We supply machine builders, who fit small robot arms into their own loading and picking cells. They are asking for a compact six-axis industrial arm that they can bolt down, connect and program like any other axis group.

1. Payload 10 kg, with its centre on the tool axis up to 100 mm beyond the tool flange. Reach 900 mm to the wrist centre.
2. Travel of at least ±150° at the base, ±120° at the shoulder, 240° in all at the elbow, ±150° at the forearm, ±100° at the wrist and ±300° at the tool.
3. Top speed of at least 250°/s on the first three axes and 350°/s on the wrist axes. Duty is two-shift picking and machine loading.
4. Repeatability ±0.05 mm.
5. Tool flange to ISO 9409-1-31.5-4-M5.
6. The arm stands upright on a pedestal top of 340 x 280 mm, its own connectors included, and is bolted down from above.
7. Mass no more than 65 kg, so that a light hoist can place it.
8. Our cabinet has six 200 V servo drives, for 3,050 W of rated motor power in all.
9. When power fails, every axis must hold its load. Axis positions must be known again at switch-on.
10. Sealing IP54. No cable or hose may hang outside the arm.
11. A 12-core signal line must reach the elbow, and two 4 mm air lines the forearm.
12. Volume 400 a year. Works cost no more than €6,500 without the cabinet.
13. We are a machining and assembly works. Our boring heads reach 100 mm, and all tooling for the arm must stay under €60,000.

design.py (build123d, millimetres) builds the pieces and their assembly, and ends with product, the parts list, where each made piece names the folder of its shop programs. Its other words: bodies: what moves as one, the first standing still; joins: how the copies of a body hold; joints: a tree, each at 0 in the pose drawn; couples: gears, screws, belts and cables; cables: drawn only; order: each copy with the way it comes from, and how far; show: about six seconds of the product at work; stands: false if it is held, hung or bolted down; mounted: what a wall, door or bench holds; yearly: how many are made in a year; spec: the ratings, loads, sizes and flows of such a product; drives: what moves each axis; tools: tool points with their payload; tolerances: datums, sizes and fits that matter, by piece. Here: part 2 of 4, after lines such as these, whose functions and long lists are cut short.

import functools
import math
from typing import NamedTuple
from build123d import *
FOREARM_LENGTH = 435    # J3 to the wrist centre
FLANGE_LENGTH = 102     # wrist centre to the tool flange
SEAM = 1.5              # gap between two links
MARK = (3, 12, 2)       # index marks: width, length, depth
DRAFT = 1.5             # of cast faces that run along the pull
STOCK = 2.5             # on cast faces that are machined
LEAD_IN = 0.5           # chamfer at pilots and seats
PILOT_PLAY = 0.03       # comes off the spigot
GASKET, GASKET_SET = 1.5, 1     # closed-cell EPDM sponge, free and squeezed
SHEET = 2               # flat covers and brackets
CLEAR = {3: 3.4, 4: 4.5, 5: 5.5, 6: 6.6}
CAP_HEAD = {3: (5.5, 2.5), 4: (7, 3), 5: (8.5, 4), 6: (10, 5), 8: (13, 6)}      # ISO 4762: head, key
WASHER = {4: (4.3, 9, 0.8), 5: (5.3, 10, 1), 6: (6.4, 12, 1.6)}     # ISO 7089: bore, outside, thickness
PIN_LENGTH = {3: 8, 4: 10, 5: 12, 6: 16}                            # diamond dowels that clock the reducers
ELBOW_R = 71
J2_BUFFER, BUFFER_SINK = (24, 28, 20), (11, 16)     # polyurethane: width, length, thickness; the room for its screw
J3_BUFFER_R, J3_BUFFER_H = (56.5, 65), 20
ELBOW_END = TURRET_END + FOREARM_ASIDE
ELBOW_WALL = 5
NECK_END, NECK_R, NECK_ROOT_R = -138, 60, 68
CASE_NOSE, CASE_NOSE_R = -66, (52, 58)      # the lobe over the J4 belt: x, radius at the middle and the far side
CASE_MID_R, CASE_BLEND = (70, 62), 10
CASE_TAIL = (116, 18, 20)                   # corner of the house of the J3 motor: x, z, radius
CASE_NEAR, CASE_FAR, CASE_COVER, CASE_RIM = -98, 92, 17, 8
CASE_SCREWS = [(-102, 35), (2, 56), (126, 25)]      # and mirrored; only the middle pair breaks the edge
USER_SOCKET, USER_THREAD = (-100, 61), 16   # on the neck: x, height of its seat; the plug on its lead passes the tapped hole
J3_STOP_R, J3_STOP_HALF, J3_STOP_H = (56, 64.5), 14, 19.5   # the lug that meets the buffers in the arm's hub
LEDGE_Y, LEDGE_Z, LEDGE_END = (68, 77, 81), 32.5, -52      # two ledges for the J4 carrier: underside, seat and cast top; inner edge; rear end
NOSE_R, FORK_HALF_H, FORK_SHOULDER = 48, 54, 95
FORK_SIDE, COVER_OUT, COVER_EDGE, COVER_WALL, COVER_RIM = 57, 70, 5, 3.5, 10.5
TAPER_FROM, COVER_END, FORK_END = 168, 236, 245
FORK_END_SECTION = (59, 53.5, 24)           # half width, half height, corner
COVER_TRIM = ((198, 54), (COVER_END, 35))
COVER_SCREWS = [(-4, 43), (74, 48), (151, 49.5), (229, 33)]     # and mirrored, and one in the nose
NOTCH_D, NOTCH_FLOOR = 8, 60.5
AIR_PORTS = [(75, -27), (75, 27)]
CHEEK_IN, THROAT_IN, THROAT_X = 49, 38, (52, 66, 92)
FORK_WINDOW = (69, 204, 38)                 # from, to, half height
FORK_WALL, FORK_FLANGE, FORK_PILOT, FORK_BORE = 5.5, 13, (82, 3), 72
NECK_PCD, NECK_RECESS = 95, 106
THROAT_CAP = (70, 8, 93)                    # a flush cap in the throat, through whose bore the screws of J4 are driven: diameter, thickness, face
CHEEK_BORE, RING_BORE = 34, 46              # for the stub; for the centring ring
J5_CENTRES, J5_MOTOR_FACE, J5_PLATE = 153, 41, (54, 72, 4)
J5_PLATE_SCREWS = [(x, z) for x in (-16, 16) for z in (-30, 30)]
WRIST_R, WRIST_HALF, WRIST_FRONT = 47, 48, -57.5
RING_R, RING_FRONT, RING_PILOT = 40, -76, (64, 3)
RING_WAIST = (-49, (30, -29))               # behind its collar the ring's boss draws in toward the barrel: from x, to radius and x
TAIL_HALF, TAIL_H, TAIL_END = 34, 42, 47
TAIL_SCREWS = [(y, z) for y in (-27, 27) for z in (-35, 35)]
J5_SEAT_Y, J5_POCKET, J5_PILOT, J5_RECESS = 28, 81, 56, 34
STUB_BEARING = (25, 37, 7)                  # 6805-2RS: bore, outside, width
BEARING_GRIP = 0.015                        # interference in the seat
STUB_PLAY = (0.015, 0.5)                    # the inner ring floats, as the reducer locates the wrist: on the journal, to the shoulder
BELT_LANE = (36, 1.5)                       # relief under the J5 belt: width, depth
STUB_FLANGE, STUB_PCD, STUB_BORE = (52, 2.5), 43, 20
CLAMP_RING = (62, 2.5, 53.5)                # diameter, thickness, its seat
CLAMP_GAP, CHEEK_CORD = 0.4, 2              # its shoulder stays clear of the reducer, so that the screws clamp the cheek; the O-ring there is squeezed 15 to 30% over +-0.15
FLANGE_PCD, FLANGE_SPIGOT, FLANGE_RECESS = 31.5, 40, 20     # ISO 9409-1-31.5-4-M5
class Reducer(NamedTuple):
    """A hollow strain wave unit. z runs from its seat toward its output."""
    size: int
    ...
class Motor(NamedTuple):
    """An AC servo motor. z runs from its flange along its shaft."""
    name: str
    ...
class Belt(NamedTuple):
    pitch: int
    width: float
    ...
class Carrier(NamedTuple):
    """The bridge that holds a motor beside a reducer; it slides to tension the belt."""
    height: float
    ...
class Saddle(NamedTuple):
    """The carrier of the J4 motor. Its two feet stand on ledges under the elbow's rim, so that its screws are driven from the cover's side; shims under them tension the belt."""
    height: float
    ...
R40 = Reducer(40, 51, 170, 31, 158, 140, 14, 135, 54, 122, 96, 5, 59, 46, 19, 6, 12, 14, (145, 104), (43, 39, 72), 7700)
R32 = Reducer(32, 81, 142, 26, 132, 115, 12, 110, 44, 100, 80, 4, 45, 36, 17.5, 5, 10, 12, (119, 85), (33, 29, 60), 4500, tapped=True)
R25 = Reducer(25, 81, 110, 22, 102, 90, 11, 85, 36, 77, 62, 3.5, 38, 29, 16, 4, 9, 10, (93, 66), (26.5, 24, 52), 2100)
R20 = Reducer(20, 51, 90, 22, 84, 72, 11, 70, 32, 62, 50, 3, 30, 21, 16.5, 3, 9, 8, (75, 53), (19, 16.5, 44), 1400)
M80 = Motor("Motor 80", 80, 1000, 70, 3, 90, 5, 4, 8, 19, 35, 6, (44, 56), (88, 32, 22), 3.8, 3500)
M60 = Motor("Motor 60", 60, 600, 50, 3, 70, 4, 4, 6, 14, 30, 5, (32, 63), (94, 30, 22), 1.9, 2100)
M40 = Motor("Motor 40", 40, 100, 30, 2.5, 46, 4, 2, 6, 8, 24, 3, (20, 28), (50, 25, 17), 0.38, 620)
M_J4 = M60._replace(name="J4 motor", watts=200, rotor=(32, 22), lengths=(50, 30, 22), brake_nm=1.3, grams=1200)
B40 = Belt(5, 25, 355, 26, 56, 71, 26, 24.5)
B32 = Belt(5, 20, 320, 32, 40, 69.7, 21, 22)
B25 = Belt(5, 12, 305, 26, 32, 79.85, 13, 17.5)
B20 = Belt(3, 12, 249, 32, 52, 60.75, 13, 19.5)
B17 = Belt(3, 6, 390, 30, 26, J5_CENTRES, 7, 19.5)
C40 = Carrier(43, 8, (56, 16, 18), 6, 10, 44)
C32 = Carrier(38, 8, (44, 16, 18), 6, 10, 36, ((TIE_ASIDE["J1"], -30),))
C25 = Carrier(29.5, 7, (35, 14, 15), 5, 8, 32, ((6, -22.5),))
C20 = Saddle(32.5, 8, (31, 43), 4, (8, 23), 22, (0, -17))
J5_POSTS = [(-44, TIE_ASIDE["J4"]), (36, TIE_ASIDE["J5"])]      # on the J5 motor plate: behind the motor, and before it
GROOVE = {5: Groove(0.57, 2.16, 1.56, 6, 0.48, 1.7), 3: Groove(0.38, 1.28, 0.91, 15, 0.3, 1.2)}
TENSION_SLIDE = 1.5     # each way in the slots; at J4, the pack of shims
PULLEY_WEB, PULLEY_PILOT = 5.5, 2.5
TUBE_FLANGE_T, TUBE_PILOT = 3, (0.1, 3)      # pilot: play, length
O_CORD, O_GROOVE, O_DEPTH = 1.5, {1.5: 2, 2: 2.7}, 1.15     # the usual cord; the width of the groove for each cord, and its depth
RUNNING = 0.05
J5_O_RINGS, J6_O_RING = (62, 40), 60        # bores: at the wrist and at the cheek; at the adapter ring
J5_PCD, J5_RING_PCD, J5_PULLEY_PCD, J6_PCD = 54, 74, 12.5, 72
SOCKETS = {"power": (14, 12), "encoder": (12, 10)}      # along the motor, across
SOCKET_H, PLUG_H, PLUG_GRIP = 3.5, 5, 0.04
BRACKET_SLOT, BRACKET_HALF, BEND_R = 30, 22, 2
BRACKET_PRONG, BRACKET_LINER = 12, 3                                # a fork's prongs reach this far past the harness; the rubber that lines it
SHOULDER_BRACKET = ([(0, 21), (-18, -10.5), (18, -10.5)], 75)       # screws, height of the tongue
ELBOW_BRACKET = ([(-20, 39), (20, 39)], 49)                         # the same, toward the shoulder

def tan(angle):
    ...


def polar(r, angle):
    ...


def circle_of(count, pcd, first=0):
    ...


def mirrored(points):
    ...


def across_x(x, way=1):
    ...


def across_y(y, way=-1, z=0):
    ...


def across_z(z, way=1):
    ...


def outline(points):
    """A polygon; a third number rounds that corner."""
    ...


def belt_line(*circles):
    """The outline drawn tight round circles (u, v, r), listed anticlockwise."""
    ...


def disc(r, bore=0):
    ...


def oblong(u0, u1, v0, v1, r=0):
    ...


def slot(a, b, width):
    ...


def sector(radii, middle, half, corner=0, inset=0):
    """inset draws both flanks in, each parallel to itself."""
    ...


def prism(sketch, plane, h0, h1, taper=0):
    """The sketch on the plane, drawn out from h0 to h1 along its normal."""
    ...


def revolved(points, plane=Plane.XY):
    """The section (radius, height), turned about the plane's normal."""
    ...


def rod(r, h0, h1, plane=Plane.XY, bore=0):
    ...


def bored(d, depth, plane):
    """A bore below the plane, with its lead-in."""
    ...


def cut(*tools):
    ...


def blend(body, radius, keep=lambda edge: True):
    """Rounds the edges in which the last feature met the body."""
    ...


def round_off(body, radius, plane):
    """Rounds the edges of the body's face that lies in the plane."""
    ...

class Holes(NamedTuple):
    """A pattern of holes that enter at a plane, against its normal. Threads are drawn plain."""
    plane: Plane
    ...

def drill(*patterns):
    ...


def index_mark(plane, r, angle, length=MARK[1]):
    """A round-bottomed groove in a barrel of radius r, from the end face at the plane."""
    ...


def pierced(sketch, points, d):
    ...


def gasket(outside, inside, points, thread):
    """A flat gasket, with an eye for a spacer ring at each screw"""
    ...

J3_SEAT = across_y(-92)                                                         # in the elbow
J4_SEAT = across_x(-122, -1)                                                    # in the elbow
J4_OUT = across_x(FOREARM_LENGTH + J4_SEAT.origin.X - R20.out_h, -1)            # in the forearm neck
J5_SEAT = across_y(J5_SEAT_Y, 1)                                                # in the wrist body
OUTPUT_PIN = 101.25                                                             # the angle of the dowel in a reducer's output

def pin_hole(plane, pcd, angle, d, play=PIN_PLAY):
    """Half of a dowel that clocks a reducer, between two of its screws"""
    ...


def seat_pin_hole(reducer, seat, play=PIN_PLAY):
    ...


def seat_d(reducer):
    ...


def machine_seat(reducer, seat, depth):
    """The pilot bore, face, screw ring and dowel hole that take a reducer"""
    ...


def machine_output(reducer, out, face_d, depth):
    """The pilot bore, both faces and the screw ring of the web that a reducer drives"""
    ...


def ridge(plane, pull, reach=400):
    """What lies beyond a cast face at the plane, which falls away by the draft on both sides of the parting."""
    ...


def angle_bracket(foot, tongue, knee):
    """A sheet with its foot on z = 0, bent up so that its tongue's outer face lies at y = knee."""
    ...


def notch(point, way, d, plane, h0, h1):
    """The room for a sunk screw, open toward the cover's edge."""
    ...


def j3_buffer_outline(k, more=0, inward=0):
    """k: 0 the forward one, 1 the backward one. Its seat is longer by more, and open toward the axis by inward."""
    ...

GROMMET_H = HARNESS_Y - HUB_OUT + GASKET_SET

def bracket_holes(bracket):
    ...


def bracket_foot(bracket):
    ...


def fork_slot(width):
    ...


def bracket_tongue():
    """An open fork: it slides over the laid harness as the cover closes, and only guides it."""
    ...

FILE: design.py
def make_fork_liner():
    """A length of grommet strip, pushed onto the edge of the fork's slot"""
    end, lip = GROMMET_H + BRACKET_PRONG - 3, 1.5
    with BuildPart() as liner:
        add(prism(fork_slot(BRACKET_SLOT + 2 * BRACKET_LINER), Plane.XY, -lip, SHEET + lip))
        cut(prism(fork_slot(BRACKET_SLOT - 2 * BRACKET_LINER), Plane.XY, -lip, SHEET + lip), prism(bracket_tongue(), Plane.XY, 0, SHEET))
        split(bisect_by=across_y(end), keep=Keep.TOP)
    return liner.part


def harness_bracket(bracket):
    with BuildPart() as part:
        add(angle_bracket(bracket_foot(bracket), bracket_tongue(), bracket[1]))
        drill(bracket_holes(bracket))
    return part.part


def make_shoulder_bracket():
    return harness_bracket(SHOULDER_BRACKET)


def make_elbow_bracket():
    return harness_bracket(ELBOW_BRACKET)


BUFFER_SINK_HOLE = Holes(across_z(J2_BUFFER[2]), [(0, 0)], *BUFFER_SINK)
BUFFER_SCREW_HOLE = Holes(across_z(J2_BUFFER[2] - BUFFER_SINK[1]), [(0, 0)], CLEAR[5], J2_BUFFER[2] - BUFFER_SINK[1])


def j2_buffer_outline():
    return oblong(-J2_BUFFER[0] / 2, J2_BUFFER[0] / 2, -J2_BUFFER[1] / 2, J2_BUFFER[1] / 2, 2)


def make_j2_buffer():
    with BuildPart() as pad:
        extrude(j2_buffer_outline(), J2_BUFFER[2])
        drill(BUFFER_SINK_HOLE, BUFFER_SCREW_HOLE)
    return pad.part


def make_j3_front_buffer():
    """Hard, because the fork meets the turret 0.2 degrees on: the drive's peak (2.9 kN, 22 MPa) squeezes it by 0.09, which is 0.09 degrees"""
    return prism(j3_buffer_outline(0), Plane.XY, 0, -J3_BUFFER_H)


def make_j3_buffer():
    return prism(j3_buffer_outline(1), Plane.XY, 0, -J3_BUFFER_H)


# ================================================================ elbow
CASE_HOLES = Holes(across_y(CASE_FAR, 1), mirrored(CASE_SCREWS), 4, 9, tapped=True, blind=True)
USER_HOLE = Holes(across_z(USER_SOCKET[1]), [(USER_SOCKET[0], 0)], USER_THREAD, 9, tapped=True)
J4_FLANGE_X = J4_SEAT.origin.X + R20.cover_h + C20.height
LEDGE_HOLES = Holes(across_y(LEDGE_Y[1], 1), mirrored([(J4_FLANGE_X - z, sum(C20.feet) / 2 + 0.5) for z in C20.screws]), C20.thread, LEDGE_Y[1] - LEDGE_Y[0], tapped=True)
USER_SEAT_D, CASE_FLANGE, CASE_SINK, CASE_NOTCH = 21, 4, 8, 14
NOTCH_BOSS = (4, 6)     # inside the cover, round each of its two notches: wall, blend


def tail_corners(inset):
    x, z, r = CASE_TAIL
    return (x, -z, r - inset), (x + 0.5, 0, r - inset + 0.01), (x, z, r - inset)


def case_outline(inset=0, far=1):
    mid = (0, 0, CASE_MID_R[far] - inset)
    return belt_line((CASE_NOSE, 0, CASE_NOSE_R[far] - inset), mid, *tail_corners(inset), mid)


def elbow_case(inset, far):
    """The housing of both motors, behind and beside the barrel."""
    with BuildPart() as body:
        loft([across_y(0) * case_outline(inset, 0), across_y(CASE_FAR) * case_outline(inset)], ruled=True)
        if far < CASE_FAR:
            split(bisect_by=across_y(far), keep=Keep.TOP)
        add(prism(belt_line((0, 0, CASE_MID_R[0] - inset), *tail_corners(inset)), across_y(0), 0, 2 - CASE_NEAR))
        cut(ridge(across_y(CASE_NEAR - 1 + inset), (0, 0, 1)))
    return body.part


def elbow_barrel(inset, y0):
    r = ELBOW_R - inset
    with BuildPart() as body:
        with BuildSketch():
            with BuildLine():
                Polyline((r - 19, 80), (0, 80), (0, y0), (r, y0), (r, 0))
                TangentArc((r, 0), (r - 19, 80), tangent=(0, 1))
            make_face()
        revolve(axis=Axis.Y)
    return body.part


def neck_cone(inset, x0):
    r = NECK_R + (NECK_ROOT_R - NECK_R) * (1 - x0 / NECK_END)
    return revolved([(0, x0), (r - inset, x0), (NECK_ROOT_R - inset, 0), (0, 0)], across_x(0))


def nose_blend(sink=0.2):
    """The fillet between the neck and the lobe, on a core that lies just inside both."""
    lobe = [(0, 0), (CASE_NOSE_R[0] - sink, 0), (CASE_NOSE_R[1] - sink - 0.3, CASE_FAR - 5), (0, CASE_FAR - 5)]
    with BuildPart() as web:
        add(neck_cone(sink, NECK_END + 1))
        add(revolved(lobe, Plane((CASE_NOSE, 0, 0), (1, 0, 0), (0, 1, 0))))
        blend(web, CASE_BLEND)
    return web.part


@functools.cache
def elbow_skin():
    with BuildPart() as skin:
        add(elbow_barrel(0, ELBOW_END))
        add(neck_cone(0, NECK_END))
        blend(skin, 14)
        add(elbow_case(0, CASE_FAR))
        add(nose_blend())
    return skin.part


def case_opening():
    with BuildSketch() as shape:
        add(case_outline(CASE_RIM))
        with Locations(*CASE_HOLES.points):
            Circle(7, mode=Mode.SUBTRACT)
    return shape.sketch


@functools.cache
def elbow_room(reach=1):
    """The hollow, carried out through each opening by reach"""
    j3_web, j4_web = J3_SEAT.origin.Y + R25.seat_web, J4_SEAT.origin.X + R20.seat_web
    with BuildPart() as room:
        add(elbow_case(ELBOW_WALL + 0.5, CASE_FAR - 15))
        add(elbow_barrel(ELBOW_WALL, j3_web))
        add(neck_cone(ELBOW_WALL, j4_web - 1))
        cut(rod(ELBOW_R - 3, -j3_web, -ELBOW_END, across_y(0)))
        split(bisect_by=across_x(j4_web), keep=Keep.TOP)
        add(prism(case_opening(), across_y(0), 16 - CASE_FAR, -CASE_FAR - reach))
        for reducer, seat, r, end in ((R25, J3_SEAT, seat_d(R25) / 2 - STOCK, J3_SEAT.origin.Y - ELBOW_END), (R20, J4_SEAT, NECK_R - 6, J4_SEAT.origin.X - NECK_END)):
            bore = reducer.cover_d / 2 - STOCK
            add(revolved([(0, -reducer.seat_web - 1), (bore, -reducer.seat_web - 1), (bore, STOCK), (r, STOCK, 3), (r, end + reach), (0, end + reach)], seat))
        cut(prism(slot(USER_HOLE.points[0], (j4_web, 0), USER_SEAT_D + 2), USER_HOLE.plane, 0, -USER_HOLE.depth))
        cut(*[prism(oblong(j4_web, LEDGE_END, *span, 4), across_y(0, 1), LEDGE_Y[0], LEDGE_Y[2]) for span in ((LEDGE_Z, ELBOW_R), (-ELBOW_R, -LEDGE_Z))])
    return room.part


def j3_stop(stock=0):
    """Its inside is cut with the reducer's seat."""
    return sector((J3_STOP_R[0] - 2, J3_STOP_R[1] + stock), -90, J3_STOP_HALF + stock)


def ledge_seat():
    """Its front wall sets the J4 carrier square, and in line with the reducer's pulley"""
    corner = 3.5
    return oblong(J4_FLANGE_X - C20.plate, LEDGE_END + 2 * corner, -C20.feet[1] - corner, C20.feet[1] + corner, corner)


def make_elbow_housing():
    with BuildPart() as elbow:
        add(elbow_skin())
        cut(elbow_room())
        add(prism(j3_stop(), across_y(ELBOW_END), 0, J3_STOP_H))
        machine_seat(R25, J3_SEAT, J3_SEAT.origin.Y - ELBOW_END + J3_STOP_H)
        machine_seat(R20, J4_SEAT, STOCK + 1)
        cut(rod(USER_SEAT_D / 2, 0, 5, Plane(USER_HOLE.seats()[0])))
        cut(prism(ledge_seat(), LEDGE_HOLES.plane, 0, LEDGE_Y[2] - LEDGE_Y[1]))
        drill(CASE_HOLES, USER_HOLE, LEDGE_HOLES)
        cut(index_mark(across_y(ELBOW_END), ELBOW_R, 180), index_mark(across_x(NECK_END, -1), NECK_R, 180))
    return elbow.part


CASE_COVER_HOLES = Holes(across_z(CASE_FLANGE), CASE_HOLES.points, CLEAR[4], CASE_FLANGE)


def elbow_cover_skin():
    with BuildPart() as skin:
        extrude(case_outline(), CASE_COVER, taper=2)
        fillet(skin.faces().sort_by(Axis.Z)[-1].edges(), 3)
    return skin.part


def elbow_cover_room():
    with BuildPart() as room:
        add(prism(case_outline(13.5), Plane.XY, -STOCK, CASE_COVER - 4.5, taper=3))
        for p in mirrored(CASE_SCREWS[1:2]):
            cut(prism(Pos(*p) * disc(CASE_NOTCH / 2 + NOTCH_BOSS[0]), Plane.XY, -STOCK, CASE_COVER, taper=-3))
            blend(room, NOTCH_BOSS[1], lambda edge: edge.bounding_box().size.Z > STOCK)
        fillet(room.faces().sort_by(Axis.Z)[-1].edges(), 3)
    return room.part


def make_elbow_cover():
    with BuildPart() as cover:
        add(elbow_cover_skin())
        cut(elbow_cover_room())
        for p in CASE_HOLES.points:
            cut(notch(p, (0, p[1]), CASE_NOTCH, Plane.XY, CASE_FLANGE, CASE_COVER) if abs(p[0]) < 10 else Pos(*p) * rod(CASE_SINK / 2, CASE_FLANGE, CASE_COVER))
        drill(CASE_COVER_HOLES)
    return cover.part


def make_elbow_gasket():
    return gasket(case_outline(0.5), case_opening(), CASE_HOLES.points, 4)


# ================================================================ forearm
NECK_REAR = FOREARM_LENGTH + NECK_END - SEAM
NECK_HOLES = Holes(J4_OUT.reverse(), circle_of(8, NECK_PCD, 22.5), CLEAR[5], J4_OUT.origin.X - FORK_END)
FORK_END_HOLES = Holes(across_x(FORK_END), NECK_HOLES.points, 5, 10, tapped=True, blind=True)
FORK_DOWEL = Holes(across_x(FORK_END), [(0, NECK_PCD / 2)], 4, 6, blind=True)
NECK_DOWEL = Holes(across_x(FORK_END, -1), [(0, -NECK_PCD / 2)], 4, 7, blind=True)
SIDE_SCREWS = [(4.5 - NOSE_R, 0), *mirrored(COVER_SCREWS)]
SIDE_HOLES = {way: Holes(across_y(way * FORK_SIDE, way), SIDE_SCREWS, 3, 5.5, tapped=True, blind=True) for way in (-1, 1)}
STUB_HOLES = Holes(across_y(-FORK_SIDE), circle_of(4, STUB_PCD, 45), 3, FORK_SIDE - CHEEK_IN, tapped=True)
CHEEK_HOLES = Holes(across_y(CLAMP_RING[2], 1), circle_of(8, J5_PCD), CLEAR[3], CLAMP_RING[2] - CHEEK_IN)
CHEEK_PIN_HOLE = CHEEK_HOLES._replace(points=[polar(J5_PCD / 2, 22.5)], d=3)       # for the dowel of the centring ring, which clocks the J5 reducer
J5_PAD = (23, 32)       # the two pads under the J5 motor plate: inner edge, underside
J5_PAD_HOLES = Holes(across_y(J5_MOTOR_FACE, 1), [(J5_CENTRES + x, z) for x, z in J5_PLATE_SCREWS], 4, J5_MOTOR_FACE - J5_PAD[1] + 1, tapped=True)


def fork_outline(inset=0, end=300):
    shoulder = (FORK_SHOULDER, 0, FORK_HALF_H - inset)
    return belt_line((0, 0, NOSE_R - inset), shoulder, (end, 0, FORK_HALF_H - inset), shoulder)


def rounded_section(x, half_w, half_h, r, draft=0):
    if not draft:
        return across_x(x) * oblong(-half_w, half_w, -half_h, half_h, r)
    crest, corner = half_w + (half_h - r) * tan(draft), half_w - r * tan(draft)
    return across_x(x) * outline([(crest, 0), (corner, half_h, r), (-corner, half_h, r), (-crest, 0), (-corner, -half_h, r), (corner, -half_h, r)])


def forearm_taper(inset=0, draft=0):
    """Behind its full width the forearm draws in toward the neck, and its corners round off."""
    full, (w, h, r) = (COVER_OUT + 2 - inset, FORK_HALF_H + 1 - inset, 3), FORK_END_SECTION
    with BuildPart() as body:
        loft([rounded_section(-60, *full, draft), rounded_section(TAPER_FROM, *full, draft), rounded_section(FORK_END, w - inset, h - inset, r - inset, draft)], ruled=True)
    return body.part


def throat(stock=0):
    """The gap for the wrist, drafted from the middle toward the top and the underside."""
    a, b, c = THROAT_X
    half = [(-70, CHEEK_IN - 1.5 - stock), (a, CHEEK_IN - 1.5 - stock), (b, THROAT_IN - 1), (c, THROAT_IN - 1)]
    with BuildPart() as gap:
        for way in (1, -1):
            flared = [(x + (x > 0) * 3, y + 1.2) for x, y in half]
            loft([outline(mirrored(half)), Plane.XY.offset(way * 60) * outline(mirrored(flared))], ruled=True)
    return gap.part


@functools.cache
def fork_skin():
    with BuildPart() as skin:
        add(prism(fork_outline(), across_y(0), -COVER_OUT, COVER_OUT))
        add(forearm_taper(draft=DRAFT), mode=Mode.INTERSECT)
        cut(throat(1))
    return skin.part


def fork_window(grow=0):
    x0, x1, half = FORK_WINDOW
    return oblong(x0 - grow, x1 + grow, -half - grow, half + grow, 10 + grow)


@functools.cache
def fork_room(reach=1):
    """The motor bay, carried out through each opening by reach"""
    front, rear = THROAT_X[2] + 3 + FORK_WALL, FORK_END - FORK_FLANGE
    with BuildPart() as room:
        add(prism(oblong(front, rear, FORK_WALL - FORK_HALF_H, FORK_HALF_H - FORK_WALL, 4), across_y(0), 10 - FORK_SIDE, FORK_SIDE - 10))
        for way in (-1, 1):
            round_off(room, 3, across_y(way * (FORK_SIDE - 10)))
        add(forearm_taper(FORK_WALL + 1.5), mode=Mode.INTERSECT)
        for way in (-1, 1):
            add(prism(fork_window(), across_y(0, way), THROAT_IN + 6.5, FORK_SIDE + reach))
        add(rod(FORK_BORE / 2, rear - 1, FORK_END + FORK_PILOT[1] + reach, across_x(0)))
        add(rod(THROAT_CAP[0] / 2 - 1.5, THROAT_X[2] - 1, front + 1, across_x(0)))
        for z in (J5_PAD[0], -60):
            cut(prism(oblong(J5_CENTRES - 24, J5_CENTRES + 24, z, z + 60 - J5_PAD[0], 4), across_y(0, 1), J5_PAD[1], J5_MOTOR_FACE + STOCK))
    return room.part


def j5_plate_room():
    return oblong(J5_CENTRES - 36, J5_CENTRES + 36, -37, 37, 6)


def make_fork():
    d, h = FORK_PILOT[0] - PILOT_PLAY, FORK_PILOT[1]
    with BuildPart() as fork:
        add(fork_skin())
        add(revolved([(0, 0), (d / 2, 0), (d / 2, h - LEAD_IN), (d / 2 - LEAD_IN, h), (0, h)], across_x(FORK_END)))
        cut(fork_room())
        for way in (-1, 1):
            cut(prism(oblong(-60, COVER_END + 1, -60, 60), across_y(0, way), FORK_SIDE, 80))
        cut(prism(oblong(-60, THROAT_X[0], -60, 60), across_y(0), -CHEEK_IN, CHEEK_IN))
        cut(rod(CLAMP_RING[0] / 2 + 0.5, 0, 5, CHEEK_HOLES.plane))
        cut(bored(RING_BORE, 10, CHEEK_HOLES.plane), bored(CHEEK_BORE, 10, STUB_HOLES.plane))
        cut(rod(THROAT_CAP[0] / 2, THROAT_X[2] - 1, THROAT_CAP[2] + THROAT_CAP[1], across_x(0)))
        cut(prism(j5_plate_room(), J5_PAD_HOLES.plane, 0, STOCK + 0.5))
        cut(prism(slot((0, 0), (FORK_WINDOW[0], 0), BELT_LANE[0]), SIDE_HOLES[1].plane, 0, -BELT_LANE[1]))
        drill(*SIDE_HOLES.values(), STUB_HOLES, CHEEK_HOLES, CHEEK_PIN_HOLE, J5_PAD_HOLES, FORK_END_HOLES, FORK_DOWEL)
        cut(prism(oblong(-57.5, -CHEEK_IN + 1, -MARK[0] / 2, MARK[0] / 2), across_x(-NOSE_R), -1, 1))      # J5 index mark
    return fork.part


def make_throat_cap():
    """A steel cup in a rubber skin, drawn as one"""
    (d, t, _), c = THROAT_CAP, LEAD_IN
    r = d / 2 + 0.1
    return revolved([(0, 0), (r, 0), (r, t - 2 * c), (r - c, t), (r - 2, t), (r - 2, 1.5), (0, 1.5)])


def neck_skin():
    half = (0, 28, 62, 118, 152)        # where the crest, the sides and the corners run into the round end
    starts = [*half, *[180 + angle for angle in half], 360]
    with BuildSketch(across_x(NECK_REAR)) as round_end:
        with BuildLine():
            for a, b in zip(starts, starts[1:]):
                CenterArc((0, 0), NECK_R, a, b - a)
        make_face()
    with BuildPart() as skin:
        loft([rounded_section(FORK_END, *FORK_END_SECTION, DRAFT), round_end.sketch], ruled=True)
    return skin.part


def neck_room(reach=1):
    """As cast; all of it is machined"""
    rear, web, front = J4_OUT.origin.X - NECK_REAR - reach, R20.out_web + STOCK, J4_OUT.origin.X - FORK_END + reach
    recess, bore, pilot = NECK_RECESS / 2 - STOCK, R20.spigot_d / 2 - STOCK, FORK_PILOT[0] / 2 - STOCK
    return revolved([(0, rear), (recess, rear), (recess, -STOCK, 3), (bore, -STOCK), (bore, web), (pilot, web, 3), (pilot, front), (0, front)], J4_OUT)


def make_forearm_neck():
    with BuildPart() as neck:
        add(neck_skin())
        cut(bored(FORK_PILOT[0], J4_OUT.origin.X - R20.out_web - FORK_END, across_x(FORK_END, -1)))
        machine_output(R20, J4_OUT, NECK_RECESS, NECK_REAR - J4_OUT.origin.X)
        drill(NECK_HOLES, NECK_DOWEL)
        cut(index_mark(across_x(NECK_REAR), NECK_R, 180))
    return neck.part


# The side covers are drawn on the +y side; the other one is turned half round about x.
COVER_IN = FORK_SIDE + GASKET_SET
COVER_HOLES = Holes(across_y(NOTCH_FLOOR, 1), SIDE_SCREWS, CLEAR[3], NOTCH_FLOOR - COVER_IN)
PORT_BOSS, PORT_SEAT = (14, 60), (10, 68.5)     # diameter and face, inside and outside
PORT_HOLES = Holes(across_y(PORT_SEAT[1], 1), AIR_PORTS, 5, PORT_SEAT[1] - PORT_BOSS[1], tapped=True)


def cover_outline(inset=0):
    (x0, z0), (x1, z1) = COVER_TRIM
    with BuildSketch() as shape:
        add(fork_outline(inset))
        add(outline(mirrored([(-60, 60), (x0 - 12 - inset / 2, z0 + 6 - inset), (x1 - inset, z1 - inset / 2)])), mode=Mode.INTERSECT)
    return shape.sketch


def cover_hollow():
    with BuildSketch() as shape:
        add(fork_outline(COVER_RIM))
        add(oblong(-60, FORK_WINDOW[1], -60, 60), mode=Mode.INTERSECT)
        fillet(shape.vertices().group_by(Axis.X)[-1], 12)
    return shape.sketch


@functools.cache
def cover_room():
    with BuildPart() as room:
        add(prism(cover_hollow(), across_y(0, 1), COVER_IN - STOCK, COVER_OUT - COVER_WALL, taper=3))
        fillet(room.faces().sort_by(Axis.Y)[-1].edges(), 2.5)
        add(forearm_taper(COVER_WALL + 0.3), mode=Mode.INTERSECT)
    return room.part


@functools.cache
def cover_skin():
    with BuildPart() as cover:
        add(prism(fork_outline(), across_y(0, 1), COVER_IN, COVER_OUT, taper=DRAFT))
        fillet(cover.faces().sort_by(Axis.Y)[-1].edges(), COVER_EDGE)
        add(forearm_taper(), mode=Mode.INTERSECT)
        (x0, z0), (x1, z1) = COVER_TRIM
        add(prism(outline(mirrored([(-60, 60), (x0 - 12, z0 + 6), (x1, z1)])), across_y(0, 1), COVER_IN - 1, 80, taper=DRAFT), mode=Mode.INTERSECT)
    return cover.part


def notch_way(x, z):
    return (-1, 0) if not z else (1, 0) if x > TAPER_FROM else (0, z)


def make_belt_cover():
    with BuildPart() as cover:
        add(cover_skin())
        cut(cover_room())
        cut(*[notch(p, notch_way(*p), NOTCH_D, across_y(0, 1), NOTCH_FLOOR, 80) for p in SIDE_SCREWS])
        drill(COVER_HOLES)
    return cover.part


def port_bosses(stock=0):
    return [Pos(x, 0, z) * revolved([(0, PORT_BOSS[1] - stock), (PORT_BOSS[0] / 2, PORT_BOSS[1] - stock), (PORT_BOSS[0] / 2 + 0.5, COVER_OUT - 2), (0, COVER_OUT - 2)], across_y(0, 1))
            for x, z in AIR_PORTS]


def make_cable_cover():
    with BuildPart() as cover:
        add(make_belt_cover())
        add(port_bosses())
        drill(Holes(across_y(COVER_OUT, 1), AIR_PORTS, PORT_SEAT[0], COVER_OUT - PORT_SEAT[1]), PORT_HOLES)
    return cover.part


def make_forearm_gasket():
    return gasket(cover_outline(), cover_hollow(), SIDE_SCREWS, 3)


# ================================================================ wrist
J5_RING_HOLES = Holes(J5_SEAT, circle_of(12, J5_RING_PCD, 15), 3, 6.5, tapped=True)
J6_RING_HOLES = Holes(across_x(WRIST_FRONT, -1), circle_of(12, J6_PCD, 15), 3, 7.5, tapped=True, blind=True)
J5_PIN_HOLE = pin_hole(J5_SEAT, J5_RING_PCD, 0, 3)
J6_PIN_HOLE = pin_hole(J6_RING_HOLES.plane, J6_PCD, 90, 3)
TAIL_HOLES = Holes(across_x(TAIL_END), TAIL_SCREWS, 3, 6, tapped=True, blind=True)
TAIL_OPENING = (22, 28)         # half width, half height
WRIST_WEB, WRIST_BORE_DEPTH = 22, 11    # inner face of the web under the J5 reducer; depth of the front bore
PLUG_WAY = (-9, 25)             # behind that bore the cored window bulges round the plugs and leads of J6: y, radius
MARK_PAD = (-43, -45, 6)        # the pad that carries the J5 index mark: its face, its rear end, half height


def tail_section(x, half_h, inset=0):
    w, h = TAIL_HALF - inset, half_h - inset
    corner = w - h * tan(DRAFT)
    return across_x(x) * outline([(w, 0), (corner, h, 4), (-corner, h, 4), (-w, 0), (-corner, -h, 4), (corner, -h, 4)])


@functools.cache
def wrist_skin():
    with BuildPart() as skin:
        add(rod(WRIST_R, -WRIST_HALF, WRIST_HALF, across_y(0)))
        add(revolved([(0, WRIST_FRONT), (RING_R, WRIST_FRONT), (RING_R, RING_WAIST[0]), RING_WAIST[1], (0, RING_WAIST[1][1])], Plane((0, 0, 0), (0, 0, 1), (1, 0, 0))))
        blend(skin, 2)
        loft([tail_section(0, WRIST_R - 1.5), tail_section(TAIL_END, TAIL_H)], ruled=True)
        face, end, half = MARK_PAD
        add(prism(outline([(face, 0), (face + 1, half), (-35, half + 4), (-35, -half - 4), (face + 1, -half)]), across_x(0), WRIST_FRONT, end + 3))
    return skin.part


@functools.cache
def wrist_room(reach=1):
    """The bay of the J6 motor, carried out through each opening by reach"""
    near = STUB_BEARING[2] + 3 - WRIST_HALF
    pocket, pilot, stub = J5_POCKET / 2 - STOCK, J5_PILOT / 2 - STOCK, STUB_BEARING[1] / 2 - STOCK
    with BuildPart() as room:
        add(revolved([(0, -WRIST_HALF - reach), (stub, -WRIST_HALF - reach), (stub, near), (WRIST_R - 5.5, near, 3), (WRIST_R - 5.5, WRIST_WEB), (pilot, WRIST_WEB),
                      (pilot, J5_SEAT_Y + STOCK), (pocket, J5_SEAT_Y + STOCK, 3), (pocket, WRIST_HALF + reach), (0, WRIST_HALF + reach)], across_y(0, 1)))
        add(rod(RING_PILOT[0] / 2 - STOCK, WRIST_FRONT - reach, WRIST_FRONT + WRIST_BORE_DEPTH - 0.2, across_x(0)))
        add(prism(belt_line((WRIST_WEB - 12.2, -15, 12), (WRIST_WEB - 12.2, 15, 12), (PLUG_WAY[0], 0, PLUG_WAY[1])), across_x(0), WRIST_FRONT + WRIST_BORE_DEPTH - 0.5, 0))
        add(prism(tail_opening(), across_x(0), 0, TAIL_END + reach))
    return room.part


def tail_opening():
    return oblong(-TAIL_OPENING[0] - 3, TAIL_OPENING[0] - 0.2, -TAIL_OPENING[1], TAIL_OPENING[1], 6)


def make_wrist_body():
    with BuildPart() as wrist:
        add(wrist_skin())
        cut(wrist_room())
        cut(rod(J5_POCKET / 2, 0, WRIST_HALF - J5_SEAT_Y, J5_SEAT))
        cut(bored(J5_PILOT, J5_SEAT_Y - WRIST_WEB + 1, J5_SEAT))
        cut(bored(STUB_BEARING[1] - BEARING_GRIP, STUB_BEARING[2], across_y(-WRIST_HALF)))
        cut(bored(RING_PILOT[0], WRIST_BORE_DEPTH, across_x(WRIST_FRONT, -1)))
        drill(J5_RING_HOLES, J5_PIN_HOLE, J6_RING_HOLES, J6_PIN_HOLE, TAIL_HOLES)
        cut(index_mark(across_x(WRIST_FRONT, -1), -MARK_PAD[0], 180, 10))
    return wrist.part


def cap_outline(inset=0):
    return oblong(inset + 1 - TAIL_HALF, TAIL_HALF - 1 - inset, inset - TAIL_H, TAIL_H - inset, 4)


def make_wrist_cap():
    with BuildPart() as cap:
        extrude(pierced(cap_outline(), TAIL_SCREWS, CLEAR[3]), SHEET)
    return cap.part


def make_wrist_gasket():
    return gasket(cap_outline(0.3), tail_opening(), TAIL_SCREWS, 3)


# ================================================================ turned pieces of the wrist
ADAPTER_L = WRIST_FRONT - RING_FRONT
J6_PILOT = (56, 5)              # the reducer's spigot: diameter, length
J6_MOTOR_FACE = -ADAPTER_L - RING_PILOT[1]
ADAPTER_HOLES = Holes(Plane.XY, circle_of(12, J6_PCD, 15), CLEAR[3], ADAPTER_L)
ADAPTER_PIN_HOLES = [pin_hole(Plane.XY, J6_PCD, 90, 3), pin_hole(across_z(-ADAPTER_L, -1), J6_PCD, -90, 3)]      # they clock the ring to the reducer and to the wrist
ADAPTER_MOTOR_HOLES = Holes(across_z(J6_MOTOR_FACE, -1), circle_of(2, M40.pcd, -45), M40.thread, 8, tapped=True, blind=True)
STUB_SCREW_HOLES = Holes(across_z(STUB_FLANGE[1]), circle_of(4, STUB_PCD, 45), CLEAR[3], STUB_FLANGE[1])
CLAMP_HOLES = Holes(across_z(CLAMP_RING[1]), circle_of(8, J5_PCD), CLEAR[3], CLAMP_RING[1])
CLAMP_PIN_HOLE = CLAMP_HOLES._replace(points=CHEEK_PIN_HOLE.points, d=2)

DOWELS = {      # diameters of head and shank, lengths held and free; the one in a through hole has a shoulder
    "Neck dowel": (4, 4, 6, 6), "J5 dowel": (3, 3, 4, 4), "Cheek dowel": (3, CLAMP_PIN_HOLE.d, CLAMP_RING[1], 8), "J6 dowel": (3, 3, 4, 3.5),
    **{f"Reducer dowel {r.size}": (r.thread, r.thread, PIN_LENGTH[r.thread] / 2, PIN_LENGTH[r.thread] / 2) for r in (R40, R32, R25, R20)}}


def adapter_section():
    """Outside and inside, each from the reducer's face to the motor's."""
    spigot, c = (RING_PILOT[0] - PILOT_PLAY) / 2, LEAD_IN
    seat, bore, depth = J6_PILOT[0] / 2, M40.pilot_d / 2, J6_PILOT[1] + 0.5
    return ([(RING_R - c, 0), (RING_R, -c), (RING_R, c - ADAPTER_L), (RING_R - c, -ADAPTER_L), (spigot, -ADAPTER_L), (spigot, J6_MOTOR_FACE + c), (spigot - c, J6_MOTOR_FACE)],
            [(seat + c, 0), (seat, -c), (seat, -depth), (bore, -depth), (bore, J6_MOTOR_FACE + c), (bore + c, J6_MOTOR_FACE)])


def turned(section):
    outside, inside = section
    return revolved(outside + inside[::-1])


def make_adapter_ring():
    with BuildPart() as ring:
        add(turned(adapter_section()))
        drill(ADAPTER_HOLES, *ADAPTER_PIN_HOLES, ADAPTER_MOTOR_HOLES)
    return ring.part


def stub_section():
    """It carries the inner ring of the wrist's second bearing, and the J6 leads pass through it"""
    flange, t, c, bore = STUB_FLANGE[0] / 2, STUB_FLANGE[1], LEAD_IN, STUB_BORE / 2
    pilot, journal = (CHEEK_BORE - PILOT_PLAY) / 2, (STUB_BEARING[0] - STUB_PLAY[0]) / 2
    cheek, shoulder, end = CHEEK_IN - FORK_SIDE + 0.5, WRIST_HALF - FORK_SIDE + STUB_PLAY[1], WRIST_HALF - FORK_SIDE - STUB_BEARING[2]
    return ([(flange, t), (flange, 0), (pilot, 0), (pilot, cheek + c), (pilot - c, cheek), (14, cheek), (14, shoulder), (journal, shoulder), (journal, end + c), (journal - c, end)],
            [(bore + 2, t), (bore, t - 2), (bore, end + c), (bore + c, end)])


def make_wrist_stub():
    with BuildPart() as stub:
        add(turned(stub_section()))
        drill(STUB_SCREW_HOLES)
    return stub.part


def clamp_section():
    """It centres the J5 reducer in the cheek once the wrist is in the fork, and its shoulder bears on the reducer's O-ring alone"""
    wide, pilot, c = (RING_BORE - PILOT_PLAY) / 2, (J5_RECESS - PILOT_PLAY) / 2, LEAD_IN
    shoulder, end = CHEEK_IN - CLAMP_RING[2] + CLAMP_GAP, CHEEK_IN - CLAMP_RING[2] - 2
    return ([(CLAMP_RING[0] / 2, CLAMP_RING[1]), (CLAMP_RING[0] / 2, 0), (wide, 0), (wide, shoulder + c), (wide - c, shoulder), (pilot, shoulder), (pilot, end + c), (pilot - c, end)],
            [(14, CLAMP_RING[1]), (14, end)])


def make_centring_ring():
    with BuildPart() as ring:
        add(turned(clamp_section()))
        drill(CLAMP_HOLES, CLAMP_PIN_HOLE)
    return ring.part


# ================================================================ belt stages
def tip_r(belt, teeth):
    return round(teeth * belt.pitch / math.pi / 2 - GROOVE[belt.pitch].pitch_line, 2)


@functools.cache
def toothed_outline(belt, teeth):
    g, tip = GROOVE[belt.pitch], tip_r(belt, teeth)
    centre = tip - g.depth + g.bottom_r
    groove = belt_line((centre, 0, g.bottom_r), (centre + g.depth, 0, g.bottom_r + g.depth * math.sin(math.radians(g.flare))))
    with BuildSketch() as shape:
        Circle(tip)
        with PolarLocations(0, teeth):
            add(groove, mode=Mode.SUBTRACT)
        fillet(shape.vertices().filter_by(lambda v: math.hypot(v.X, v.Y) > tip - 0.01), g.tip_r)
    return shape.sketch


def cut_teeth(belt, teeth, h0, h1):
    cut(prism(disc(tip_r(belt, teeth) + 1) - toothed_outline(belt, teeth), Plane.XY, h0, h1))


def belt_z(reducer, belt, carrier):
    return belt.height - reducer.cover_h - carrier.height


class Stage(NamedTuple):
    reducer: Reducer
    motor: Motor
    belt: Belt
    carrier: Carrier | Saddle


S32, S40, S25, S20 = Stage(R32, M80, B32, C32), Stage(R40, M80, B40, C40), Stage(R25, M60, B25, C25), Stage(R20, M_J4, B20, C20)


def pulley_holes(stage):
    r = stage.reducer
    return Holes(across_z(-r.shaft_end - PULLEY_WEB, -1), circle_of(6, (r.shaft_d + r.bore) / 2), CLEAR[3], PULLEY_WEB)


def pulley_section(stage):
    """The reducer's pulley, from the hub that centres it on the wave generator to its outer face."""
    r, belt, c = stage.reducer, stage.belt, LEAD_IN
    mid, tip, hub = belt_z(r, belt, stage.carrier), tip_r(belt, belt.teeth), r.shaft_d / 2 + 2.5
    top, back, front = PULLEY_PILOT - r.shaft_end, mid + belt.face / 2, mid - belt.face / 2
    heads, web = (r.shaft_d + r.bore) / 4 + 3.25, -r.shaft_end - PULLEY_WEB
    return ([(hub, top), (hub, back), (tip, back), (tip, front)],
            [(r.shaft_d / 2 + c, top), (r.shaft_d / 2, top - c), (r.shaft_d / 2, -r.shaft_end), (r.bore / 2 - 0.25, -r.shaft_end), (r.bore / 2 - 0.25, web), (heads, web), (heads, front)])


def reducer_pulley(stage):
    outside = pulley_section(stage)[0]
    with BuildPart() as pulley:
        add(turned(pulley_section(stage)))
        cut_teeth(stage.belt, stage.belt.teeth, outside[3][1], outside[2][1])
        drill(pulley_holes(stage))
    return pulley.part


def make_pulley_40():
    return reducer_pulley(S40)


def make_pulley_32():
    return reducer_pulley(S32)


def make_pulley_25():
    return reducer_pulley(S25)


def make_pulley_20():
    return reducer_pulley(S20)


# The J5 pulley and reducer stand on the reducer's seat in the wrist body.
J5_LENGTH = CHEEK_IN - J5_SEAT_Y
J5_BELT_Z = J5_MOTOR_FACE + B17.height - J5_SEAT_Y
J5_HUB_D, J5_HUB_SEAT = 20, J5_LENGTH - 4
J5_PULLEY_HOLES = Holes(across_z(J5_BELT_Z), circle_of(3, J5_PULLEY_PCD), CLEAR[3], J5_BELT_Z - J5_HUB_SEAT)


def j5_pulley_section():
    tip, hub, c = tip_r(B17, B17.teeth), (J5_HUB_D - PILOT_PLAY) / 2, LEAD_IN
    front, back = J5_BELT_Z + B17.face / 2, J5_BELT_Z - B17.face / 2
    return [(tip, front), (tip, back), (hub, back), (hub, J5_HUB_SEAT + c), (hub - c, J5_HUB_SEAT)], [(9.25, front), (9.25, J5_BELT_Z), (0, J5_BELT_Z), (0, J5_HUB_SEAT)]


def make_pulley_17():
    with BuildPart() as pulley:
        add(turned(j5_pulley_section()))
        cut_teeth(B17, B17.teeth, J5_BELT_Z - B17.face / 2, J5_BELT_Z + B17.face / 2)
        drill(J5_PULLEY_HOLES)
    return pulley.part


def tube_holes(reducer):
    return Holes(across_z(reducer.out_h + reducer.spigot_h + TUBE_FLANGE_T), circle_of(3, reducer.tube[2] - 8), CLEAR[3], TUBE_FLANGE_T)


def tube_section(stage):
    """It turns with the reducer's output, and keeps the harness off the fast hollow shaft."""
    r = stage.reducer
    outside, bore, flange = (d / 2 for d in r.tube)
    seat, end = r.out_h + r.spigot_h, pulley_section(stage)[0][3][1] - 1
    top, pilot, step = seat + TUBE_FLANGE_T, (r.bore - TUBE_PILOT[0]) / 2, seat - TUBE_PILOT[1]
    return ([(flange, top), (flange, seat), (pilot, seat), (pilot, step), (outside, step - pilot + outside), (outside, end)],
            [(bore + 1.5, top), (bore, top - 1.5), (bore, end + 0.5), (bore + 0.5, end)])


def guard_tube(stage):
    with BuildPart() as tube:
        add(turned(tube_section(stage)))
        drill(tube_holes(stage.reducer))
    return tube.part


def make_guard_tube_40():
    return guard_tube(S40)


def make_guard_tube_32():
    return guard_tube(S32)


def make_guard_tube_25():
    return guard_tube(S25)


def make_guard_tube_20():
    return guard_tube(S20)


# A carrier stands on its motor's flange, with the reducer's axis at its origin.
def motor_screws(motor):
    return circle_of(motor.screws, motor.pcd, 45)


def carrier_screws(carrier):
    return [(u * carrier.rail[1], v * carrier.rail[0]) for u in (-1, 1) for v in (-1, 1)]


def carrier_motor_holes(stage):
    points = [(stage.belt.centres + u, v) for u, v in circle_of(4, stage.motor.pcd, 45)]
    return Holes(across_z(stage.carrier.plate), points, stage.motor.thread, stage.carrier.plate, tapped=True)


def carrier_post_holes(carrier):
    return Holes(across_z(carrier.plate), list(carrier.posts), 4, carrier.plate, tapped=True)


def carrier_rails(carrier):
    y, x, width = carrier.rail
    return [slot((-x - TENSION_SLIDE, side * y), (x + TENSION_SLIDE, side * y), width) for side in (-1, 1)]


def carrier_outline(stage):
    y, x, width = stage.carrier.rail
    x, r, corner, ear = x + TENSION_SLIDE, width / 2 + 1, motor_screws(stage.motor)[0][0], 1.5 * stage.motor.thread
    end = stage.belt.centres + corner
    back = (-stage.carrier.hole / 2, 0, r + 2.5)
    return belt_line((-x, -y, r), (x, -y, r), (end, -corner, ear), (end, corner, ear), (x, y, r), (-x, y, r), back)


def tension_slots(points, width):
    return [slot((u - TENSION_SLIDE, v), (u + TENSION_SLIDE, v), width) for u, v in points]


def head_slot_width(carrier):
    return WASHER[carrier.thread][1] + 1


def motor_carrier(stage):
    c = stage.carrier
    with BuildPart() as carrier:
        extrude(carrier_outline(stage), c.plate)
        add([prism(rail, Plane.XY, c.plate, c.height) for rail in carrier_rails(c)])
        cut(*[prism(s, Plane.XY, 0, c.height) for s in tension_slots(carrier_screws(c), CLEAR[c.thread])])
        cut(*[prism(s, Plane.XY, 0, c.height - c.foot) for s in tension_slots(carrier_screws(c), head_slot_width(c))])
        cut(rod(c.hole / 2, 0, c.plate), Pos(stage.belt.centres, 0) * bored(stage.motor.pilot_d, c.plate, across_z(0, -1)))
        drill(carrier_motor_holes(stage), *[carrier_post_holes(c)] * bool(c.posts))
    return carrier.part


def make_carrier_40():
    return motor_carrier(S40)


def make_carrier_32():
    return motor_carrier(S32)


def make_carrier_25():
    return motor_carrier(S25)


FOOT_SOLE = LEDGE_Y[1] + TENSION_SLIDE      # from the J4 axis
FOOT_HOLES = Holes(Plane((FOOT_SOLE + C20.foot[0], 0, 0), (0, 0, -1), (1, 0, 0)), [(x - J4_FLANGE_X, v) for x, v in LEDGE_HOLES.points], CLEAR[C20.thread], C20.foot[0])


def saddle_feet():
    inner, outer = C20.feet
    return [oblong(FOOT_SOLE, FOOT_SOLE + C20.foot[0], *span) for span in ((inner, outer), (-outer, -inner))]


def saddle_outline():
    """It runs on past the axis, to keep the harness off the belt."""
    corner, half = motor_screws(M_J4)[0][0], M_J4.frame / 2
    with BuildSketch() as shape:
        add(belt_line((0, 0, C20.hole - 1), *[(B20.centres + u * corner, v * corner, half - corner) for u, v in ((-1, -1), (1, -1), (1, 1), (-1, 1))]))
        add(oblong(FOOT_SOLE, FOOT_SOLE + C20.foot[0], -C20.feet[1], C20.feet[1]))
        fillet([shape.vertices().sort_by_distance((x, side * half, 0))[0] for x in (FOOT_SOLE, FOOT_SOLE + C20.foot[0]) for side in (-1, 1)], 2)
    return shape.sketch


def make_carrier_20():
    with BuildPart() as carrier:
        extrude(saddle_outline(), C20.plate)
        add([prism(foot, Plane.XY, 0, -C20.foot[1]) for foot in saddle_feet()])
        cut(rod(C20.hole / 2, 0, C20.plate), Pos(B20.centres, 0) * bored(M_J4.pilot_d, C20.plate, across_z(0, -1)))
        drill(carrier_motor_holes(S20), FOOT_HOLES)
    return carrier.part


def make_j4_shim():
    """It slides in from behind, round the slackened screws of a foot; its tail stands out to be gripped."""
    # A pack of leaves from 0.05 to 0.5 thick, picked to the belt's tension, is drawn as one
    half, front, rear = C20.feet[1] - LEDGE_HOLES.points[0][1], 1 - C20.plate, C20.foot[1] + 7
    with BuildPart() as shim:
        extrude(oblong(front, rear, -half, half, 1) - slot((2 * front, 0), (-C20.screws[-1], 0), CLEAR[C20.thread]), TENSION_SLIDE)
    return shim.part


J5_PLATE_HOLES = Holes(across_z(J5_PLATE[2]), motor_screws(M40) + J5_POSTS, M40.thread, J5_PLATE[2], tapped=True)


def j5_plate_outline(bore=M40.pilot_d):
    with BuildSketch() as shape:
        RectangleRounded(*J5_PLATE[:2], 5)
        add([slot((0, v), (u, v), 10) for u, v in J5_POSTS])
        Circle(bore / 2, mode=Mode.SUBTRACT)
        add(tension_slots(J5_PLATE_SCREWS, CLEAR[4]), mode=Mode.SUBTRACT)
    return shape.sketch


def make_j5_motor_plate():
    with BuildPart() as plate:
        extrude(j5_plate_outline(), J5_PLATE[2])
        drill(J5_PLATE_HOLES)
    return plate.part


# ================================================================ bought: reducers
def reducer_tapped(stage):
    """Tapped holes of the housing, the output and the wave generator."""
    r, c = stage.reducer, stage.carrier
    return (Holes(across_z(-r.cover_h, -1), carrier_screws(c) if isinstance(c, Carrier) else [], c.thread, 10, tapped=True),
            Holes(across_z(r.out_h), circle_of(16, r.out_pcd), r.thread, max(10, 2 * r.thread), tapped=True),
            Holes(across_z(r.out_h + r.spigot_h), tube_holes(r).points, 3, 7, tapped=True),
            Holes(across_z(-r.shaft_end, -1), pulley_holes(stage).points, 3, 8, tapped=True))


def reducer_ring_holes(reducer):
    d = reducer.thread if reducer.tapped else CLEAR[reducer.thread]
    return Holes(across_z(0, -1), circle_of(12, reducer.ring_pcd, 15), d, reducer.ring_h, tapped=reducer.tapped)


def reducer_pin_holes(reducer):
    """In the housing and in the output."""
    return seat_pin_hole(reducer, across_z(0, -1), 0), pin_hole(across_z(reducer.out_h), reducer.out_pcd, OUTPUT_PIN, reducer.thread)


def spline_r(size):
    return round(size * 1.27, 1)


def o_groove(bore, h0, h1, cord=O_CORD):
    return rod((bore + cord + O_GROOVE[cord]) / 2, h0, h1, bore=(bore + cord - O_GROOVE[cord]) / 2)


@functools.cache
def make_reducer_housing(stage):
    """Input cover and outer ring of the crossed roller bearing."""
    r = stage.reducer
    pilot, shaft, race, mid = (r.cover_d - PILOT_PLAY) / 2, r.shaft_d / 2 + RUNNING, r.out_d / 2 + RUNNING, r.ring_h * 0.6
    with BuildPart() as housing:
        add(revolved([(shaft, -r.cover_h), (pilot - 1, -r.cover_h), (pilot, 1 - r.cover_h), (pilot, 0), (r.ring_d / 2, 0), (r.ring_d / 2, r.ring_h),
                      (race, r.ring_h), (race, mid + 3), (race + 3, mid), (race, mid - 3), (race, 3), (shaft, 3)]))
        cut(o_groove(r.o_rings[0], 0, O_DEPTH))
        drill(reducer_ring_holes(r), reducer_tapped(stage)[0], reducer_pin_holes(r)[0])
    return housing.part


@functools.cache
def make_flexspline(stage):
    r, cup = stage.reducer, spline_r(stage.reducer.size)
    with BuildPart() as spline:
        add(revolved([(cup - 0.8, 3), (r.out_d / 2, 3), (r.out_d / 2, 4), (cup, 4), (cup, r.out_h - 9), (cup - 0.8, r.out_h - 9)]))
    return spline.part


@functools.cache
def make_reducer_output(stage):
    """Circular spline, inner ring of the crossed roller bearing and output cover."""
    r, teeth = stage.reducer, spline_r(stage.reducer.size) + 0.2
    out, spigot, shaft, mid, top = r.out_d / 2, (r.spigot_d - PILOT_PLAY) / 2, r.shaft_d / 2 + RUNNING, r.ring_h * 0.6, r.out_h + r.spigot_h
    with BuildPart() as output:
        add(revolved([(teeth, 5), (out, 5), (out, mid - 3), (out + 3, mid), (out, mid + 3), (out, r.out_h), (spigot, r.out_h), (spigot, top - 1), (spigot - 1, top),
                      (r.bore / 2, top), (r.bore / 2, r.out_h - 4), (shaft, r.out_h - 4), (shaft, r.out_h - 8), (teeth, r.out_h - 8)]))
        cut(o_groove(r.o_rings[1], r.out_h - O_DEPTH, r.out_h))
        drill(*reducer_tapped(stage)[1:3], reducer_pin_holes(r)[1])
    return output.part


@functools.cache
def make_wave_generator(stage):
    r = stage.reducer
    shaft, plug, end = (r.shaft_d - PILOT_PLAY) / 2, spline_r(r.size) - 0.9, r.out_h - 4 - RUNNING
    with BuildPart() as generator:
        add(revolved([(r.bore / 2, -r.shaft_end), (shaft, -r.shaft_end), (shaft, 3 + RUNNING), (shaft + 2, 3 + RUNNING), (shaft + 2, r.out_h - 19), (plug, r.out_h - 19),
                      (plug, r.out_h - 9), (shaft, r.out_h - 9), (shaft, end), (r.bore / 2, end)]))
        drill(reducer_tapped(stage)[3])
    return generator.part


J5_RING_H = 10.5
J5_TAPPED = Holes(across_z(J5_LENGTH), circle_of(8, J5_PCD), 3, 6.5, tapped=True)
J5_SHAFT_TAPPED = Holes(across_z(J5_HUB_SEAT), J5_PULLEY_HOLES.points, 3, 7, tapped=True)


def make_j5_output():
    """The flat size 17 unit: its outer ring and flexspline turn with the wrist body."""
    pilot, race = (J5_PILOT - PILOT_PLAY) / 2, 30 + RUNNING
    with BuildPart() as output:
        add(revolved([(0, -3), (pilot - 1, -3), (pilot, -2), (pilot, 0), (40, 0), (40, J5_RING_H), (race, J5_RING_H), (race, 9), (race + 2, 7), (race, 5), (race, 2), (0, 2)]))
        cut(o_groove(J5_O_RINGS[0], 0, O_DEPTH))
        drill(Holes(across_z(J5_RING_H), J5_RING_HOLES.points, CLEAR[3], J5_RING_H), pin_hole(across_z(0, -1), J5_RING_PCD, 0, 3, 0))
    return output.part


def make_j5_flexspline():
    cup = spline_r(17)
    with BuildPart() as spline:
        add(revolved([(cup - 0.6, 2), (30, 2), (30, 2.8), (cup, 2.8), (cup, 14), (cup - 0.6, 14)]))
    return spline.part


def make_j5_housing():
    teeth, shaft = spline_r(17) + 0.2, 13 + RUNNING
    with BuildPart() as housing:
        add(revolved([(teeth, 3.5), (30, 3.5), (30, 5), (32, 7), (30, 9), (30, J5_LENGTH - LEAD_IN), (30 - LEAD_IN, J5_LENGTH), (J5_RECESS / 2, J5_LENGTH), (J5_RECESS / 2, J5_LENGTH - 2.5),
                      (shaft, J5_LENGTH - 2.5), (shaft, 14.5), (teeth, 14.5)]))
        cut(o_groove(J5_O_RINGS[1], J5_LENGTH - O_DEPTH, J5_LENGTH, CHEEK_CORD))
        drill(J5_TAPPED, Holes(J5_TAPPED.plane, CHEEK_PIN_HOLE.points, 3, 4, blind=True))
    return housing.part


def make_j5_wave_generator():
    plug, top = spline_r(17) - 0.7, J5_LENGTH - 2.5
    with BuildPart() as generator:
        add(revolved([(0, 2 + RUNNING), (13, 2 + RUNNING), (13, 7), (plug, 7), (plug, 14.5 - RUNNING), (13, 14.5 - RUNNING), (13, top), (J5_HUB_D / 2, top), (J5_HUB_D / 2, J5_HUB_SEAT), (0, J5_HUB_SEAT)]))
        drill(J5_SHAFT_TAPPED)
    return generator.part


# The J6 unit shows: its output is the tool flange.
J6_FLANGE_T, J6_BODY = 5, (63, 18)
J6_FACE = FLANGE_LENGTH + RING_FRONT
J6_SHAFT_END = J6_MOTOR_FACE + M40.shaft_l
TOOL_HOLES = Holes(across_z(J6_FACE), circle_of(4, FLANGE_PCD), 5, 8, tapped=True)
TOOL_PIN = Holes(across_z(J6_FACE), [polar(FLANGE_PCD / 2, 135)], 5, 6)
J6_PLUG_HOLE = Holes(across_z(J6_FACE - 5), [(0, 0)], 8, 10, tapped=True)


def make_j6_housing():
    pilot, race, teeth, body, top = (J6_PILOT[0] - PILOT_PLAY) / 2, 22.5 + RUNNING, spline_r(17) + 0.2, J6_BODY[0] / 2, J6_BODY[1]
    with BuildPart() as housing:
        add(revolved([(teeth, -J6_PILOT[1]), (pilot - 1, -J6_PILOT[1]), (pilot, 1 - J6_PILOT[1]), (pilot, 0), (RING_R - 0.5, 0), (RING_R - 0.5, J6_FLANGE_T), (body, J6_FLANGE_T),
                      (body, top - 0.5), (body - 0.5, top), (race, top), (race, 16), (race + 1.5, 14.5), (race, 13), (race, 9), (teeth, 9)]))
        cut(o_groove(J6_O_RING, 0, O_DEPTH))
        drill(Holes(across_z(J6_FLANGE_T), ADAPTER_HOLES.points, CLEAR[3], J6_FLANGE_T), pin_hole(across_z(0, -1), J6_PCD, -90, 3, 0))
        drill(Holes(across_z(top), [polar(27.5, 45 + 90 * group + 18 * k - 27) for group in range(4) for k in range(4)], 4.5, 2.5))     # the bearing's own sunk screws
        cut(prism(oblong(-body - 1, 0.5 - body, -0.5, 0.5), Plane.XY, J6_FLANGE_T, top))       # J6 index mark
    return housing.part


def make_tool_flange():
    spigot, recess = FLANGE_SPIGOT / 2, FLANGE_RECESS / 2
    with BuildPart() as flange:
        add(revolved([(0, 11), (22.5, 11), (22.5, 13), (24, 14.5), (22.5, 16), (22.5, J6_BODY[1] + 0.5), (spigot, J6_BODY[1] + 0.5), (spigot, J6_FACE - 0.5), (spigot - 0.5, J6_FACE),
                      (recess + 0.5, J6_FACE), (recess, J6_FACE - 0.5), (recess, J6_FACE - 5), (0, J6_FACE - 5)]))
        drill(TOOL_HOLES, TOOL_PIN, J6_PLUG_HOLE)
    return flange.part


def make_j6_flexspline():
    cup = spline_r(17)
    with BuildPart() as spline:
        add(revolved([(cup - 0.6, -4), (cup, -4), (cup, 11), (6, 11), (6, 10.2), (cup - 0.6, 10.2)]))
    return spline.part


def keyed_bore(motor, h0, h1):
    return [rod(motor.shaft_d / 2, h0, h1), prism(oblong(0, motor.shaft_d / 2 + motor.key * 0.45, -motor.key / 2, motor.key / 2), Plane.XY, h0, h1)]


def make_j6_wave_generator():
    plug = spline_r(17) - 0.7
    with BuildPart() as generator:
        add(revolved([(1.7, J6_SHAFT_END + 2.5), (9, J6_SHAFT_END + 2.5), (9, 3), (plug, 3), (plug, -4), (9, -4), (9, -14), (1.7, -14)]))
        cut(*keyed_bore(M40, -14, J6_SHAFT_END))
    return generator.part


# ================================================================ bought: motors
def motor_section(motor):
    """Square, with its corners cut back for the screws."""
    half, corner = motor.frame / 2, (motor.pcd - CAP_HEAD[motor.thread][0]) / 2 - 0.5
    cut_at = corner * math.sqrt(2) - half
    return outline([p for k in range(4) for p in (tuple(Vector(half, -cut_at).rotate(Axis.Z, 90 * k))[:2], tuple(Vector(half, cut_at).rotate(Axis.Z, 90 * k))[:2])])


def socket_plane(motor, kind):
    """The mouth of a socket, on the motor's -x side."""
    stator, brake, encoder = motor.lengths
    z = -stator - (brake / 2 if kind == "power" else brake + encoder / 2)
    return Plane((-motor.frame / 2 - SOCKET_H, 0, z), (0, 0, 1), (-1, 0, 0))


def plug_nose(kind, grip=0):
    u, v = ((size + grip) / 2 - 1.5 for size in SOCKETS[kind])
    return outline([(-u, -v), (u, -v), (u, v - 2), (u - 2, v), (-u, v)])        # the cut corner keys it


def add_socket(motor, kind):
    plane, (length, width) = socket_plane(motor, kind), SOCKETS[kind]
    add(prism(oblong(-length / 2, length / 2, -width / 2, width / 2, 1), plane, 0, -SOCKET_H))
    cut(prism(plug_nose(kind), plane, 0, -3))


@functools.cache
def make_plug(kind):
    length, width = SOCKETS[kind]
    with BuildPart() as plug:
        extrude(oblong(-length / 2, length / 2, -width / 2, width / 2, 2), PLUG_H)
        add(prism(plug_nose(kind, PLUG_GRIP), Plane.XY, 0, -3))
    return plug.part
